We need a stud-mounted ball transfer unit: one big steel ball facing up, one threaded stud underneath. Customers bolt rows of them into conveyor junctions and shear tables so one person can push and turn heavy flat plate in any direction. The heaviest plate is 300 kg, and it should keep moving with less than 100 N of push. Plan on 100,000 units a year and a factory cost of about €5 each.

They go into steel tables 3 to 12 mm thick, with either 9.53 mm square holes or plain 10.5 mm round ones. One fitter, working from below, fixes each unit with a standard 3/8-16 nut and a 1.65 mm washer, tightened to 20 N m. The top of the ball has to sit 58.7 mm above the table, within 0.5 mm, because that's where the conveyor rollers on either side run. Units can be as close as 100 mm between centres, and we want to sweep scrap out between them, so keep each one under 90 mm across. Bent plate corners catch on things, so the ball should stand at least 9 mm clear of everything around it. Some table sections are lifted by hand with dozens of units fitted. Keep each unit below 750 g.

These are dirty indoor shops: mill scale, grinding dust, now and then wet plate. Grit mustn't lock the ball, and water mustn't collect inside. Nobody is going to grease them every week; a few drops of oil at a service is fine. They'll be shipped loose in boxes, any way up, and nothing may fall out.

## Design

**What one ball really carries**

A stiff plate on a table that is never quite flat rests on its three highest balls. So the 300 kg plate, with its weight centred among them, puts 300 × 9.81 / 3 = 981 N on each. I rate the unit at 1,112 N (250 lbf), ball up.

The push limit is 100 N on 2,943 N of plate, or 3.4 per cent. A ball sliding in an oiled socket has a friction coefficient of about 0.1, which means some 290 N of push. The load ball must therefore roll, and to turn any way it must roll on a bed of smaller balls.

**Ball size: squeezed between height and contact pressure**

The 58.7 mm height rules out a 2 in ball. With 4.76 mm support balls and a 2 mm race under it, the race's underside would be 58.7 − 50.8 − 4.76 − 2 = 1.1 mm above the table, with no room for a floor or a stud head.

With a 1½ in ball (38.1 mm), about 26 support balls lie in the bottom 45 degrees of the race. Allowing for their tilt they count as about 23, so an even share is 1,112 / 23 = 48 N. Loose balls never share evenly, and I take 90 N for the worst one, an estimate still to be tested. Contact pressure is (6FE²/π³R²)^⅓, with E = 115 GPa for steel on steel. That gives about 3,200 MPa on the hollow race (R = 2.64 mm) and 3,700 MPa on the load ball (R = 2.12 mm). Ball contacts begin to keep a dent at around 4,200 MPa.

A 1 in ball has only half as many support balls under load. Even at 1,000 N it would see about 4,700 MPa. So it is the 38.1 mm ball, on 90 balls of 4.76 mm, both stock inch sizes.

**Letting the small balls get back**

The support balls travel with the underside of the load ball at about half its surface speed, so they need a way back. If the race were spherical right up its sides, every ball would stay in a gap exactly one ball wide, with no slack for returning. I keep it spherical, at 23.81 mm radius, only up to 45 degrees. Above that it opens on a 28 mm radius, and the gap reaches 5.2 mm near the crown. There the balls run free, pushed round by those behind, and drop back on the far side.

A thin retainer closes the top of this path. Its wall stands about 5.5 mm from the load ball, room for one ball and no more. A wider gallery would store balls that the race needs.

**Solid body or pressings**

A body turned from bar, 65.9 mm across and as high as the cover, would weigh about 0.9 kg before any balls, so it misses the 750 g limit. It also needs a ground bowl, which €5 won't buy. At 100,000 a year press tools pay, so the housing is four round pressings in DC01 steel: mounting cup and race cup at 2 mm, cover at 1.5 mm, retainer at 0.8 mm. All are zinc plated.

I keep the race separate from the cup that is bolted down. The race cup is a bowl hung from its own crown, with a skirt outside that stands on a ledge in the mounting cup. The underside of the bowl clears the stud's head by 7.3 mm, so nut tension does not reach the race.

The load goes up the bowl, over the crown, down the skirt to the ledge, then down the cup's wall to the table. Of the bends on this path, the crown has the longest lever. Taken as a plain strip with a 6 mm lever, it sees 1,112 / (2π × 24.1) × 6 × 6 / 2² = 66 MPa. The floor's corner, with a 5 mm lever to the flat base, sees about 51 MPa. Soft DC01 yields from about 140 MPa.

The race is drawn, reverse drawn and sized on a spherical punch, then case hardened to about 60 HRC. The 0.4 mm case is ample: the highest shear under a 90 N ball lies about 0.06 mm deep. The race is barrel polished and not ground, which saves a grinding step on every piece.

**Closing it**

The race cup's flange and the cover's flange are both 75.4 mm across. They lie on each other in the mounting cup's 76 mm bore, and one curl of the cup's lip grips both. Screws would allow repair, but they add pieces and assembly time to a unit that has to cost €5.

The cover's top is at 47.7 mm, which leaves 11 mm of ball standing proud. Its opening is 36.8 mm, so the ball cannot leave; upside down it drops 1.6 mm and stops. With the ball seated, the gap round it is 0.48 mm.

**Grit and water**

Under the cover lies an oiled felt ring, cut from 4 mm sheet. Only the lower edge of its bore touches the ball, 0.15 mm deep, so it wipes with little drag and also stores oil. Some dirt will pass. It falls through a 2 mm hole in the bottom of the race and leaves by two 3 mm drains in the mounting cup's lower corner, just outside the flat that sits on the table. A support ball dips about 0.2 mm as it crosses the race hole.

**The stud**

20 N m on a 3/8 in thread pulls about 20 / (0.2 × 0.0095) = 10.5 kN, or 210 MPa on the thread's 50 mm² stress area. The twist of tightening brings that to about 280 MPa. The stud is cold-headed in C10C with a rolled thread; its yield after heading isn't shown and has to be specified above that. A welded stud would burn the zinc off a plated cup. Mine has a square neck in a square hole, with the neck's corners staked into a countersink, flush with the mounting face.

The neck stands 1.5 mm below that face. It is 9.4 mm across flats, which keys in the 9.53 mm square hole, and staking leaves it 10.2 mm across corners, which passes the 10.5 mm round one. The stud projects 25.4 mm. Table, washer and nut take 12 + 1.65 + 8.3 = 22 mm.

**Putting it together**

The stud goes through the mounting cup from inside and is staked from below with a ring punch that passes over the thread. The race cup is set on the ledge, the 90 balls are metered in with light oil, and the load ball is set on them and turned until they spread into one layer. Retainer, felt and cover follow. The cover is held down while the lip is curled, with no force on the ball.

**Check against the brief**

- Load, 981 N with the plate centred: met by the housing on the strip estimate, with 66 MPa at the crown at 1,112 N. The race is to be tested, also above its rating, because a stiff plate lying off centre can put more than 1,112 N on one ball. By the sums above the load ball dents from about 1,600 N, and the whole plate is 2,943 N. This stays open: the largest share has to be worked out from the buyer's ball spacing and table flatness, and above 1,600 N the ball bed must change.
- Push under 100 N: to be tested. I expect 2 to 3 per cent of the load, so 59 to 88 N.
- Height 58.7 mm within 0.5: met at nominal; the spread of the pressings is to be measured. Shims can level a group.
- Under 90 mm across: met, 80 mm.
- Ball 9 mm clear: met, 11 mm.
- Under 750 g: met, about 660 g.
- Tables and holes: met for 3 to 12 mm and for the round hole. The square hole is to be tested: it leaves 0.065 mm a side at the neck and almost nothing at a full-size thread, so burrs, paint or a hole slightly under size will stop the stud. The buyer has to confirm the smallest hole, or tight ones must be opened.
- One fitter from below: to be tested. In square holes the neck keys, but staking leaves only about 4 mm of each flat, 1.5 mm deep, so friction under the base has to help. In round holes only that friction stops the unit turning.
- Grit and water: grit is to be tested; keeping water from collecting is not met yet. The felt is not watertight, the drains open into a gap over the table that is only about 1 mm high at most, and the ball is bare steel that relies on its oil film. Water that soaks out through the felt is trapped between retainer and cover; the retainer needs drain holes, 2 mm at most, through the foot of its wall into the race.
- A few drops of oil at a service: they reach the felt round the ball; how long they last is to be tested.
- Nothing falls out: met. Every way out of the race is 2 mm or less, against 4.76 mm balls.
- €5: not costed. Pressings, the unground race, stock balls and the single curl serve it.

The weakest point is race accuracy. If the radius is 0.05 mm out, I estimate 160 N on the worst ball, which is about 4,500 MPa on the load ball and past the denting limit. The race has to hold better than that after hardening, which distorts what the punch has sized, and there is little margin above the rating. The curled rim can't be opened either, so a rough unit is replaced whole.

design.py (build123d, millimetres) builds the pieces and their assembly, and ends with product, the parts list, where each made piece names the folder of its shop programs. Its other words: bodies: what moves as one, the first standing still; joins: how the copies of a body hold; joints: a tree, each at 0 in the pose drawn; rattles: tumbles in a closed room; order: each copy with the way it comes from, and how far; show: about six seconds of the product at work; stands: false if it is held, hung or bolted down; mounted: what a wall, door or bench holds; set: formed after fitting; part_of: the larger machine; carries: the load of its use; yearly: how many are made in a year; spec: the ratings, loads, sizes and flows of such a product; turn: leaves its place by turning.

FILE: design.py
"""Stud-mounted ball transfer unit: 1-1/2 in ball, 3/8-16 stud, rated 1112 N."""
from math import asin, atan2, cos, degrees, hypot, radians, sin, sqrt, tan

from build123d import *


# Heights count from the mounting face, along the unit's axis.
HEIGHT = 58.7
RATED_LOAD = 1112

# Balls
BALL_D = 38.1
BALL_Z = HEIGHT - BALL_D / 2
SMALL_D = 4.76  # 3/16 in support balls
RING_COUNTS = (3, 9, 14, 19, 22, 23)  # 90 loose balls in one layer
RING_FIRST, RING_STEP = 8, 13.4  # degrees from the bottom of the race

# Mounting cup
CUP_T = 2
CUP_D = 64.5
CUP_CORNER_R = 6
LEDGE_Z = 13.5  # top of the ledge
LEDGE_R = 2  # bend under the ledge
RIM_D = 80
RIM_R = 3
LIP_D = 71  # the lip is curled over the flanges of the cover and the race cup
SQUARE_HOLE = 9.6
SINK_D, SINK_ANGLE = 13.5, 140  # coined countersink that takes the stud's staking flush with the mounting face
DRAIN_D, DRAIN_ANGLE, DRAINS = 3, 20, 2  # from the floor out through the corner, where the table leaves them open
DRAIN_PLACES = [Rot(Z=360 * k / DRAINS) * Pos(CUP_D / 2 - CUP_CORNER_R, 0, CUP_CORNER_R) * Rot(Y=-DRAIN_ANGLE) * Pos(Z=-CUP_CORNER_R)
                for k in range(DRAINS)]

# The flanges of the race cup and the cover centre in the rim; their edges are coined to clear its bends.
FLANGE_PLAY = 0.3  # a side
FLANGE_D = RIM_D - 2 * (CUP_T + FLANGE_PLAY)
FLANGE_CHAMFER = RIM_R - CUP_T - FLANGE_PLAY

# Race cup
RACE_T = 2
RACE_R = BALL_D / 2 + SMALL_D
RACE_CENTRE = BALL_Z - LEDGE_Z  # above the race cup's foot
RACE_ANGLE = 45  # spherical to here: the zone that carries the load
RELIEF_R, RELIEF_ANGLE = 28, 69  # above it the bowl opens, so that the balls run free and return round the side
SKIRT_D = 62.2  # centres the cover
FOOT_R = 2.5  # foot bend of the race cup and of the cover
DIRT_HOLE_D = 2  # lets grit and water down to the drains; the support balls roll over its tumbled edge
RELIEF_CENTRE = Vector(0, BALL_Z) + Vector(0, RELIEF_R - RACE_R).rotate(Axis.Z, RACE_ANGLE)
CROWN_R = (SKIRT_D / 2 - RELIEF_CENTRE.X - RELIEF_R * sin(radians(RELIEF_ANGLE))) / (1 + sin(radians(RELIEF_ANGLE)))
CROWN_Z = RELIEF_CENTRE.Y - (RELIEF_R + CROWN_R) * cos(radians(RELIEF_ANGLE)) + CROWN_R

# Cover
COVER_T = 1.5
COVER_D = 65.9
COVER_TOP_Z = 47.7
COVER_DRAFT = 0.5
SHOULDER_R = 14
OPENING_D = 36.8
COVER_Z = LEDGE_Z + RACE_T
LIP_Z = COVER_Z + COVER_T  # underside of the curled lip

# Felt seal: only the lower edge of its bore wipes the ball, 0.15 deep
SEAL_T, SEAL_ID, SEAL_OD = 4, 37.3, 45.5
SEAL_SQUEEZE = 0.5  # at the opening, and more under the shoulder
SEAL_Z = COVER_TOP_Z - COVER_T - SEAL_T + SEAL_SQUEEZE

# Retainer: the cover's shoulder bears on its flared rim and holds it down on the race cup's crown
RETAINER_T = 0.8
RETAINER_OD, RETAINER_ID = 61, 39
GALLERY_TOP_D, GALLERY_FOOT_D = 49, 49.5  # one ball wide, so that the returning balls keep the race filled
RETAINER_R = 1.6

# Stud: 3/8-16 UNC-2A thread; the staked neck keys in a 9.53 square hole, and clears a round one of 10.3 or more
THREAD_D, PITCH = 9.525, 25.4 / 16
SHANK_D = 8.44  # rolling blank at the class 2A pitch diameter, with room for the zinc
PROJECTION = 25.4
TIP_CHAMFER = 1
HEAD_D, HEAD_H, HEAD_EDGE = 20, 4.5, 1.5
NECK, NECK_L, NECK_R = 9.4, 3.5, 1  # short square neck: nut and washer clamp a table from 1.5 thick
STAKE_D = 10.2  # bore of the ring punch that drives the neck's corners into the countersink
STUD_L = CUP_T + PROJECTION
THREAD_TOP = -NECK_L - PITCH

REST_R = CUP_D / 2 - CUP_CORNER_R - THREAD_D / 2
REST_Z = CUP_CORNER_R + PROJECTION - TIP_CHAMFER
LEAN = atan2(REST_Z, REST_R) - asin(CUP_CORNER_R / hypot(REST_R, REST_Z))
POSE = Pos(Z=(PROJECTION - TIP_CHAMFER) * cos(LEAN) + THREAD_D / 2 * sin(LEAN)) * Rot(Y=-degrees(LEAN))


def pressing(line, thickness):
    """A round pressing. The line is its underside, as radius and height, from the axis outward."""
    with BuildPart() as shell:
        with BuildSketch(Plane.XZ):
            with BuildLine():
                add(line)
                offset(amount=thickness, side=Side.LEFT)
            make_face()
        revolve(axis=Axis.Z)
    return shell.part


def flange_edges(shell):
    """The lower and the upper edge round a pressing's flange."""
    return shell.edges().filter_by(GeomType.CIRCLE).group_by(SortBy.RADIUS)[-1].sort_by(Axis.Z)


def countersink():
    """The cone under the square hole, standing on the mounting face."""
    with BuildPart() as cone:
        Cone(SINK_D / 2, SINK_D / 2 - CUP_T * tan(radians(SINK_ANGLE / 2)), CUP_T, align=(Align.CENTER, Align.CENTER, Align.MIN))
    return cone.part


def mounting_cup_line(lip):
    """Floor, wall and ledge, then the corners of the lip."""
    ledge = LEDGE_Z - CUP_T
    corners = [(0, 0), (CUP_D / 2, 0), (CUP_D / 2, ledge), (RIM_D / 2, ledge)]
    radii = [CUP_CORNER_R, LEDGE_R] + [RIM_R] * len(lip)
    with BuildLine() as line:
        FilletPolyline(*corners, *lip, radius=radii)
    return line.wire()


def make_mounting_cup(lip=((RIM_D / 2, LIP_Z + CUP_T), (LIP_D / 2, LIP_Z + CUP_T))):
    with BuildPart() as cup:
        add(pressing(mounting_cup_line(lip), CUP_T))
        with BuildSketch():
            RectangleRounded(SQUARE_HOLE, SQUARE_HOLE, NECK_R)
        extrude(amount=CUP_T, mode=Mode.SUBTRACT)
        add(countersink(), mode=Mode.SUBTRACT)
        with Locations(*DRAIN_PLACES):
            Cylinder(DRAIN_D / 2, 2 * CUP_CORNER_R, mode=Mode.SUBTRACT)
    return cup.part


def race_cup_line():
    """Bowl, relief, crown, skirt and foot."""
    skirt = SKIRT_D / 2 - RACE_T
    with BuildLine() as line:
        bowl = CenterArc((0, RACE_CENTRE), RACE_R + RACE_T, -90, RACE_ANGLE)
        relief = JernArc(bowl @ 1, bowl % 1, RELIEF_R + RACE_T, RELIEF_ANGLE - RACE_ANGLE)
        crown = JernArc(relief @ 1, relief % 1, CROWN_R - RACE_T, -RELIEF_ANGLE - 90)
        FilletPolyline(crown @ 1, (skirt, 0), (FLANGE_D / 2, 0), radius=FOOT_R + RACE_T)
    return line.wire()


def make_race_cup():
    with BuildPart() as race:
        add(pressing(race_cup_line(), RACE_T))
        chamfer(flange_edges(race)[0], FLANGE_CHAMFER)
        Hole(DIRT_HOLE_D / 2)
    return race.part


def cover_line():
    """Top, shoulder, wall and foot."""
    top, wall = COVER_TOP_Z - COVER_Z - COVER_T, COVER_D / 2 - COVER_T
    corners = [(0, top), (wall - top * tan(radians(COVER_DRAFT)), top), (wall, 0), (FLANGE_D / 2, 0)]
    with BuildLine() as line:
        FilletPolyline(*corners, radius=[SHOULDER_R - COVER_T, FOOT_R + COVER_T])
    return line.wire()


def make_cover():
    with BuildPart() as cover:
        add(pressing(cover_line(), COVER_T))
        chamfer(flange_edges(cover)[-1], FLANGE_CHAMFER)
        Hole(OPENING_D / 2)
    return cover.part


def retainer_line():
    """Shelf for the felt, gallery wall, foot, and a rim that flares at 45 degrees to meet the cover's shoulder where it is trimmed."""
    top = SEAL_Z - CROWN_Z - RETAINER_T
    shoulder = cover_line().edges().filter_by(GeomType.CIRCLE).sort_by(SortBy.RADIUS)[-1]
    rim = COVER_Z - CROWN_Z + shoulder.arc_center.Y + sqrt(shoulder.radius**2 - (RETAINER_OD / 2 - shoulder.arc_center.X)**2)
    foot = RETAINER_OD / 2 - rim + RETAINER_T * sqrt(2)
    corners = [(0, top), (GALLERY_TOP_D / 2, top), (GALLERY_FOOT_D / 2, 0), (foot, 0), (foot + rim, rim)]
    with BuildLine() as line:
        FilletPolyline(*corners, radius=[RETAINER_R] + [RETAINER_R + RETAINER_T] * 2)
    return line.wire()


def make_retainer():
    with BuildPart() as retainer:
        add(pressing(retainer_line(), RETAINER_T))
        Cylinder(RETAINER_OD / 2, HEIGHT, mode=Mode.INTERSECT)
        Hole(RETAINER_ID / 2)
    return retainer.part


def make_seal():
    with BuildPart() as seal:
        with BuildSketch():
            Circle(SEAL_OD / 2)
            Circle(SEAL_ID / 2, mode=Mode.SUBTRACT)
        extrude(amount=SEAL_T)
    return seal.part


def make_stud(staked=True):
    """The origin is under the head."""
    with BuildPart() as stud:
        with BuildSketch(Plane.XZ):
            with BuildLine():
                dome = TangentArc((0, HEAD_H), (HEAD_D / 2, HEAD_EDGE), tangent=(1, 0))
                Polyline(dome @ 1, (HEAD_D / 2, 0), (SHANK_D / 2, 0), (SHANK_D / 2, THREAD_TOP),
                         (THREAD_D / 2, THREAD_TOP), (THREAD_D / 2, -STUD_L), (0, -STUD_L), dome @ 0)
            make_face()
        revolve(axis=Axis.Z)
        chamfer(stud.edges().sort_by(Axis.Z)[0], TIP_CHAMFER)
        with BuildSketch():
            RectangleRounded(NECK, NECK, NECK_R)
        extrude(amount=-NECK_L)
        if staked:
            with BuildSketch(Plane.XY.offset(-CUP_T)):
                Circle(HEAD_D / 2)
                Circle(STAKE_D / 2, mode=Mode.SUBTRACT)
            extrude(amount=CUP_T - NECK_L, mode=Mode.SUBTRACT)
            with Locations((0, 0, -CUP_T)):
                add(countersink())
    return stud.part


def make_ball(diameter):
    with BuildPart() as ball:
        Sphere(diameter / 2)
    return ball.part


def at(z):
    """The place on the unit's axis, z above the mounting face."""
    return POSE * Pos(Z=z)


SUPPORT_PLACES = [at(BALL_Z) * Rot(Z=360 * k / count) * Rot(Y=RING_FIRST + ring * RING_STEP) * Pos(Z=-(BALL_D + SMALL_D) / 2)
                  for ring, count in enumerate(RING_COUNTS) for k in range(count)]

if __name__ == "__main__":
    support_ball = make_ball(SMALL_D)
    assembly = Compound(children=[
        at(0) * make_mounting_cup(),  # Mounting cup-1
        at(CUP_T) * make_stud(),  # Stud-1
        at(LEDGE_Z) * make_race_cup(),  # Race cup-1
        *[place * support_ball for place in SUPPORT_PLACES],  # Support ball
        at(BALL_Z) * make_ball(BALL_D),  # Load ball-1
        at(CROWN_Z) * make_retainer(),  # Retainer-1
        at(SEAL_Z) * make_seal(),  # Seal-1
        at(COVER_Z) * make_cover(),  # Cover-1
    ])

UP = POSE.z_axis.direction
RINGS = [[f"Support ball-{sum(RING_COUNTS[:ring]) + k + 1}" for k in range(count)] for ring, count in enumerate(RING_COUNTS)]
product = {
    "name": "Stud-mounted ball transfer unit",
    "yearly": 100000,
    "pieces": {
        "Mounting cup": {"folder": "mounting_cup", "material": "steel DC01", "finish": "zinc steel", "set": True},
        "Stud": {"folder": "stud", "material": "cold-heading steel C10C", "finish": "zinc steel", "set": True,
                 "threads": [{"male": True, "d": THREAD_D, "pitch": PITCH, "from": [0, 0, -STUD_L], "to": [0, 0, THREAD_TOP]}]},
        # The race is sized on a spherical punch, carbonitrided and barrel polished, and runs unground.
        "Race cup": {"folder": "race_cup", "material": "steel DC01", "finish": "zinc steel"},
        "Retainer": {"folder": "retainer", "material": "steel DC01", "finish": "zinc steel"},
        # The felt is soaked and the balls are wetted with oil at assembly; the oil is not listed
        "Seal": {"folder": "seal", "material": "felt", "finish": "dark grey felt"},
        "Cover": {"folder": "cover", "material": "steel DC01", "finish": "zinc steel"},
        "Load ball": {"bought": f"BALL {BALL_D}", "finish": "polished steel"},
        "Support ball": {"bought": f"BALL {SMALL_D}", "finish": "polished steel", "rattles": True},
    },
    "bodies": {"housing": ["Mounting cup-1"], "ball": ["Load ball-1"]},
    # One curl of the lip grips both flanges, after the cover is on.
    "joins": [["Stud-1", "Mounting cup-1", "stake"], ["Mounting cup-1", "Cover-1", "crimp"], ["Mounting cup-1", "Race cup-1", "crimp"]],
    # The ball turns without end about every axis, and lifts 1.6 to the cover when upside down; one turn of each is listed
    "joints": [{"name": "ball", "type": "ball", "on": "housing", "moves": "ball", "at": at(BALL_Z).position, "axis": UP,
                "range": {"tilt": [-180, 180], "lean": [-180, 180], "turn": [-180, 180]}}],
    "order": [{"put": ["Mounting cup-1"]},
              *[{"put": copies, "from": UP, "travel": HEIGHT} for copies in
                (["Stud-1"], ["Race cup-1"], *RINGS, ["Load ball-1"], ["Retainer-1"], ["Seal-1"], ["Cover-1"])]],
    "show": [{"move": {"ball.tilt": 180}, "seconds": 1.5}, {"move": {"ball.lean": 180}, "seconds": 1.5},
             {"move": {"ball.turn": 180}, "seconds": 1}, {"move": {"ball.tilt": 0, "ball.lean": 0, "ball.turn": 0}, "seconds": 2}],
    "carries": [{"on": ["Load ball-1"], "newtons": RATED_LOAD, "way": -UP}],
    # In use it stands ball up, held through a plain hole in a table by a 3/8-16 nut and washer that are not part of it.
    "stands": False,
    "mounted": ["Mounting cup-1", "Stud-1"],
    "part_of": "ball transfer table",
    "spec": {"size": [None, RIM_D, None], "grams": 660,
             "mates": [["Stud-1", "3/8-16", at(0).position, -UP], ["Stud-1", "square hole 9.53", at(0).position, -UP]],
             "loads": [{"on": "Load ball-1", "newtons": RATED_LOAD, "way": -UP, "at": at(HEIGHT).position}]},
}
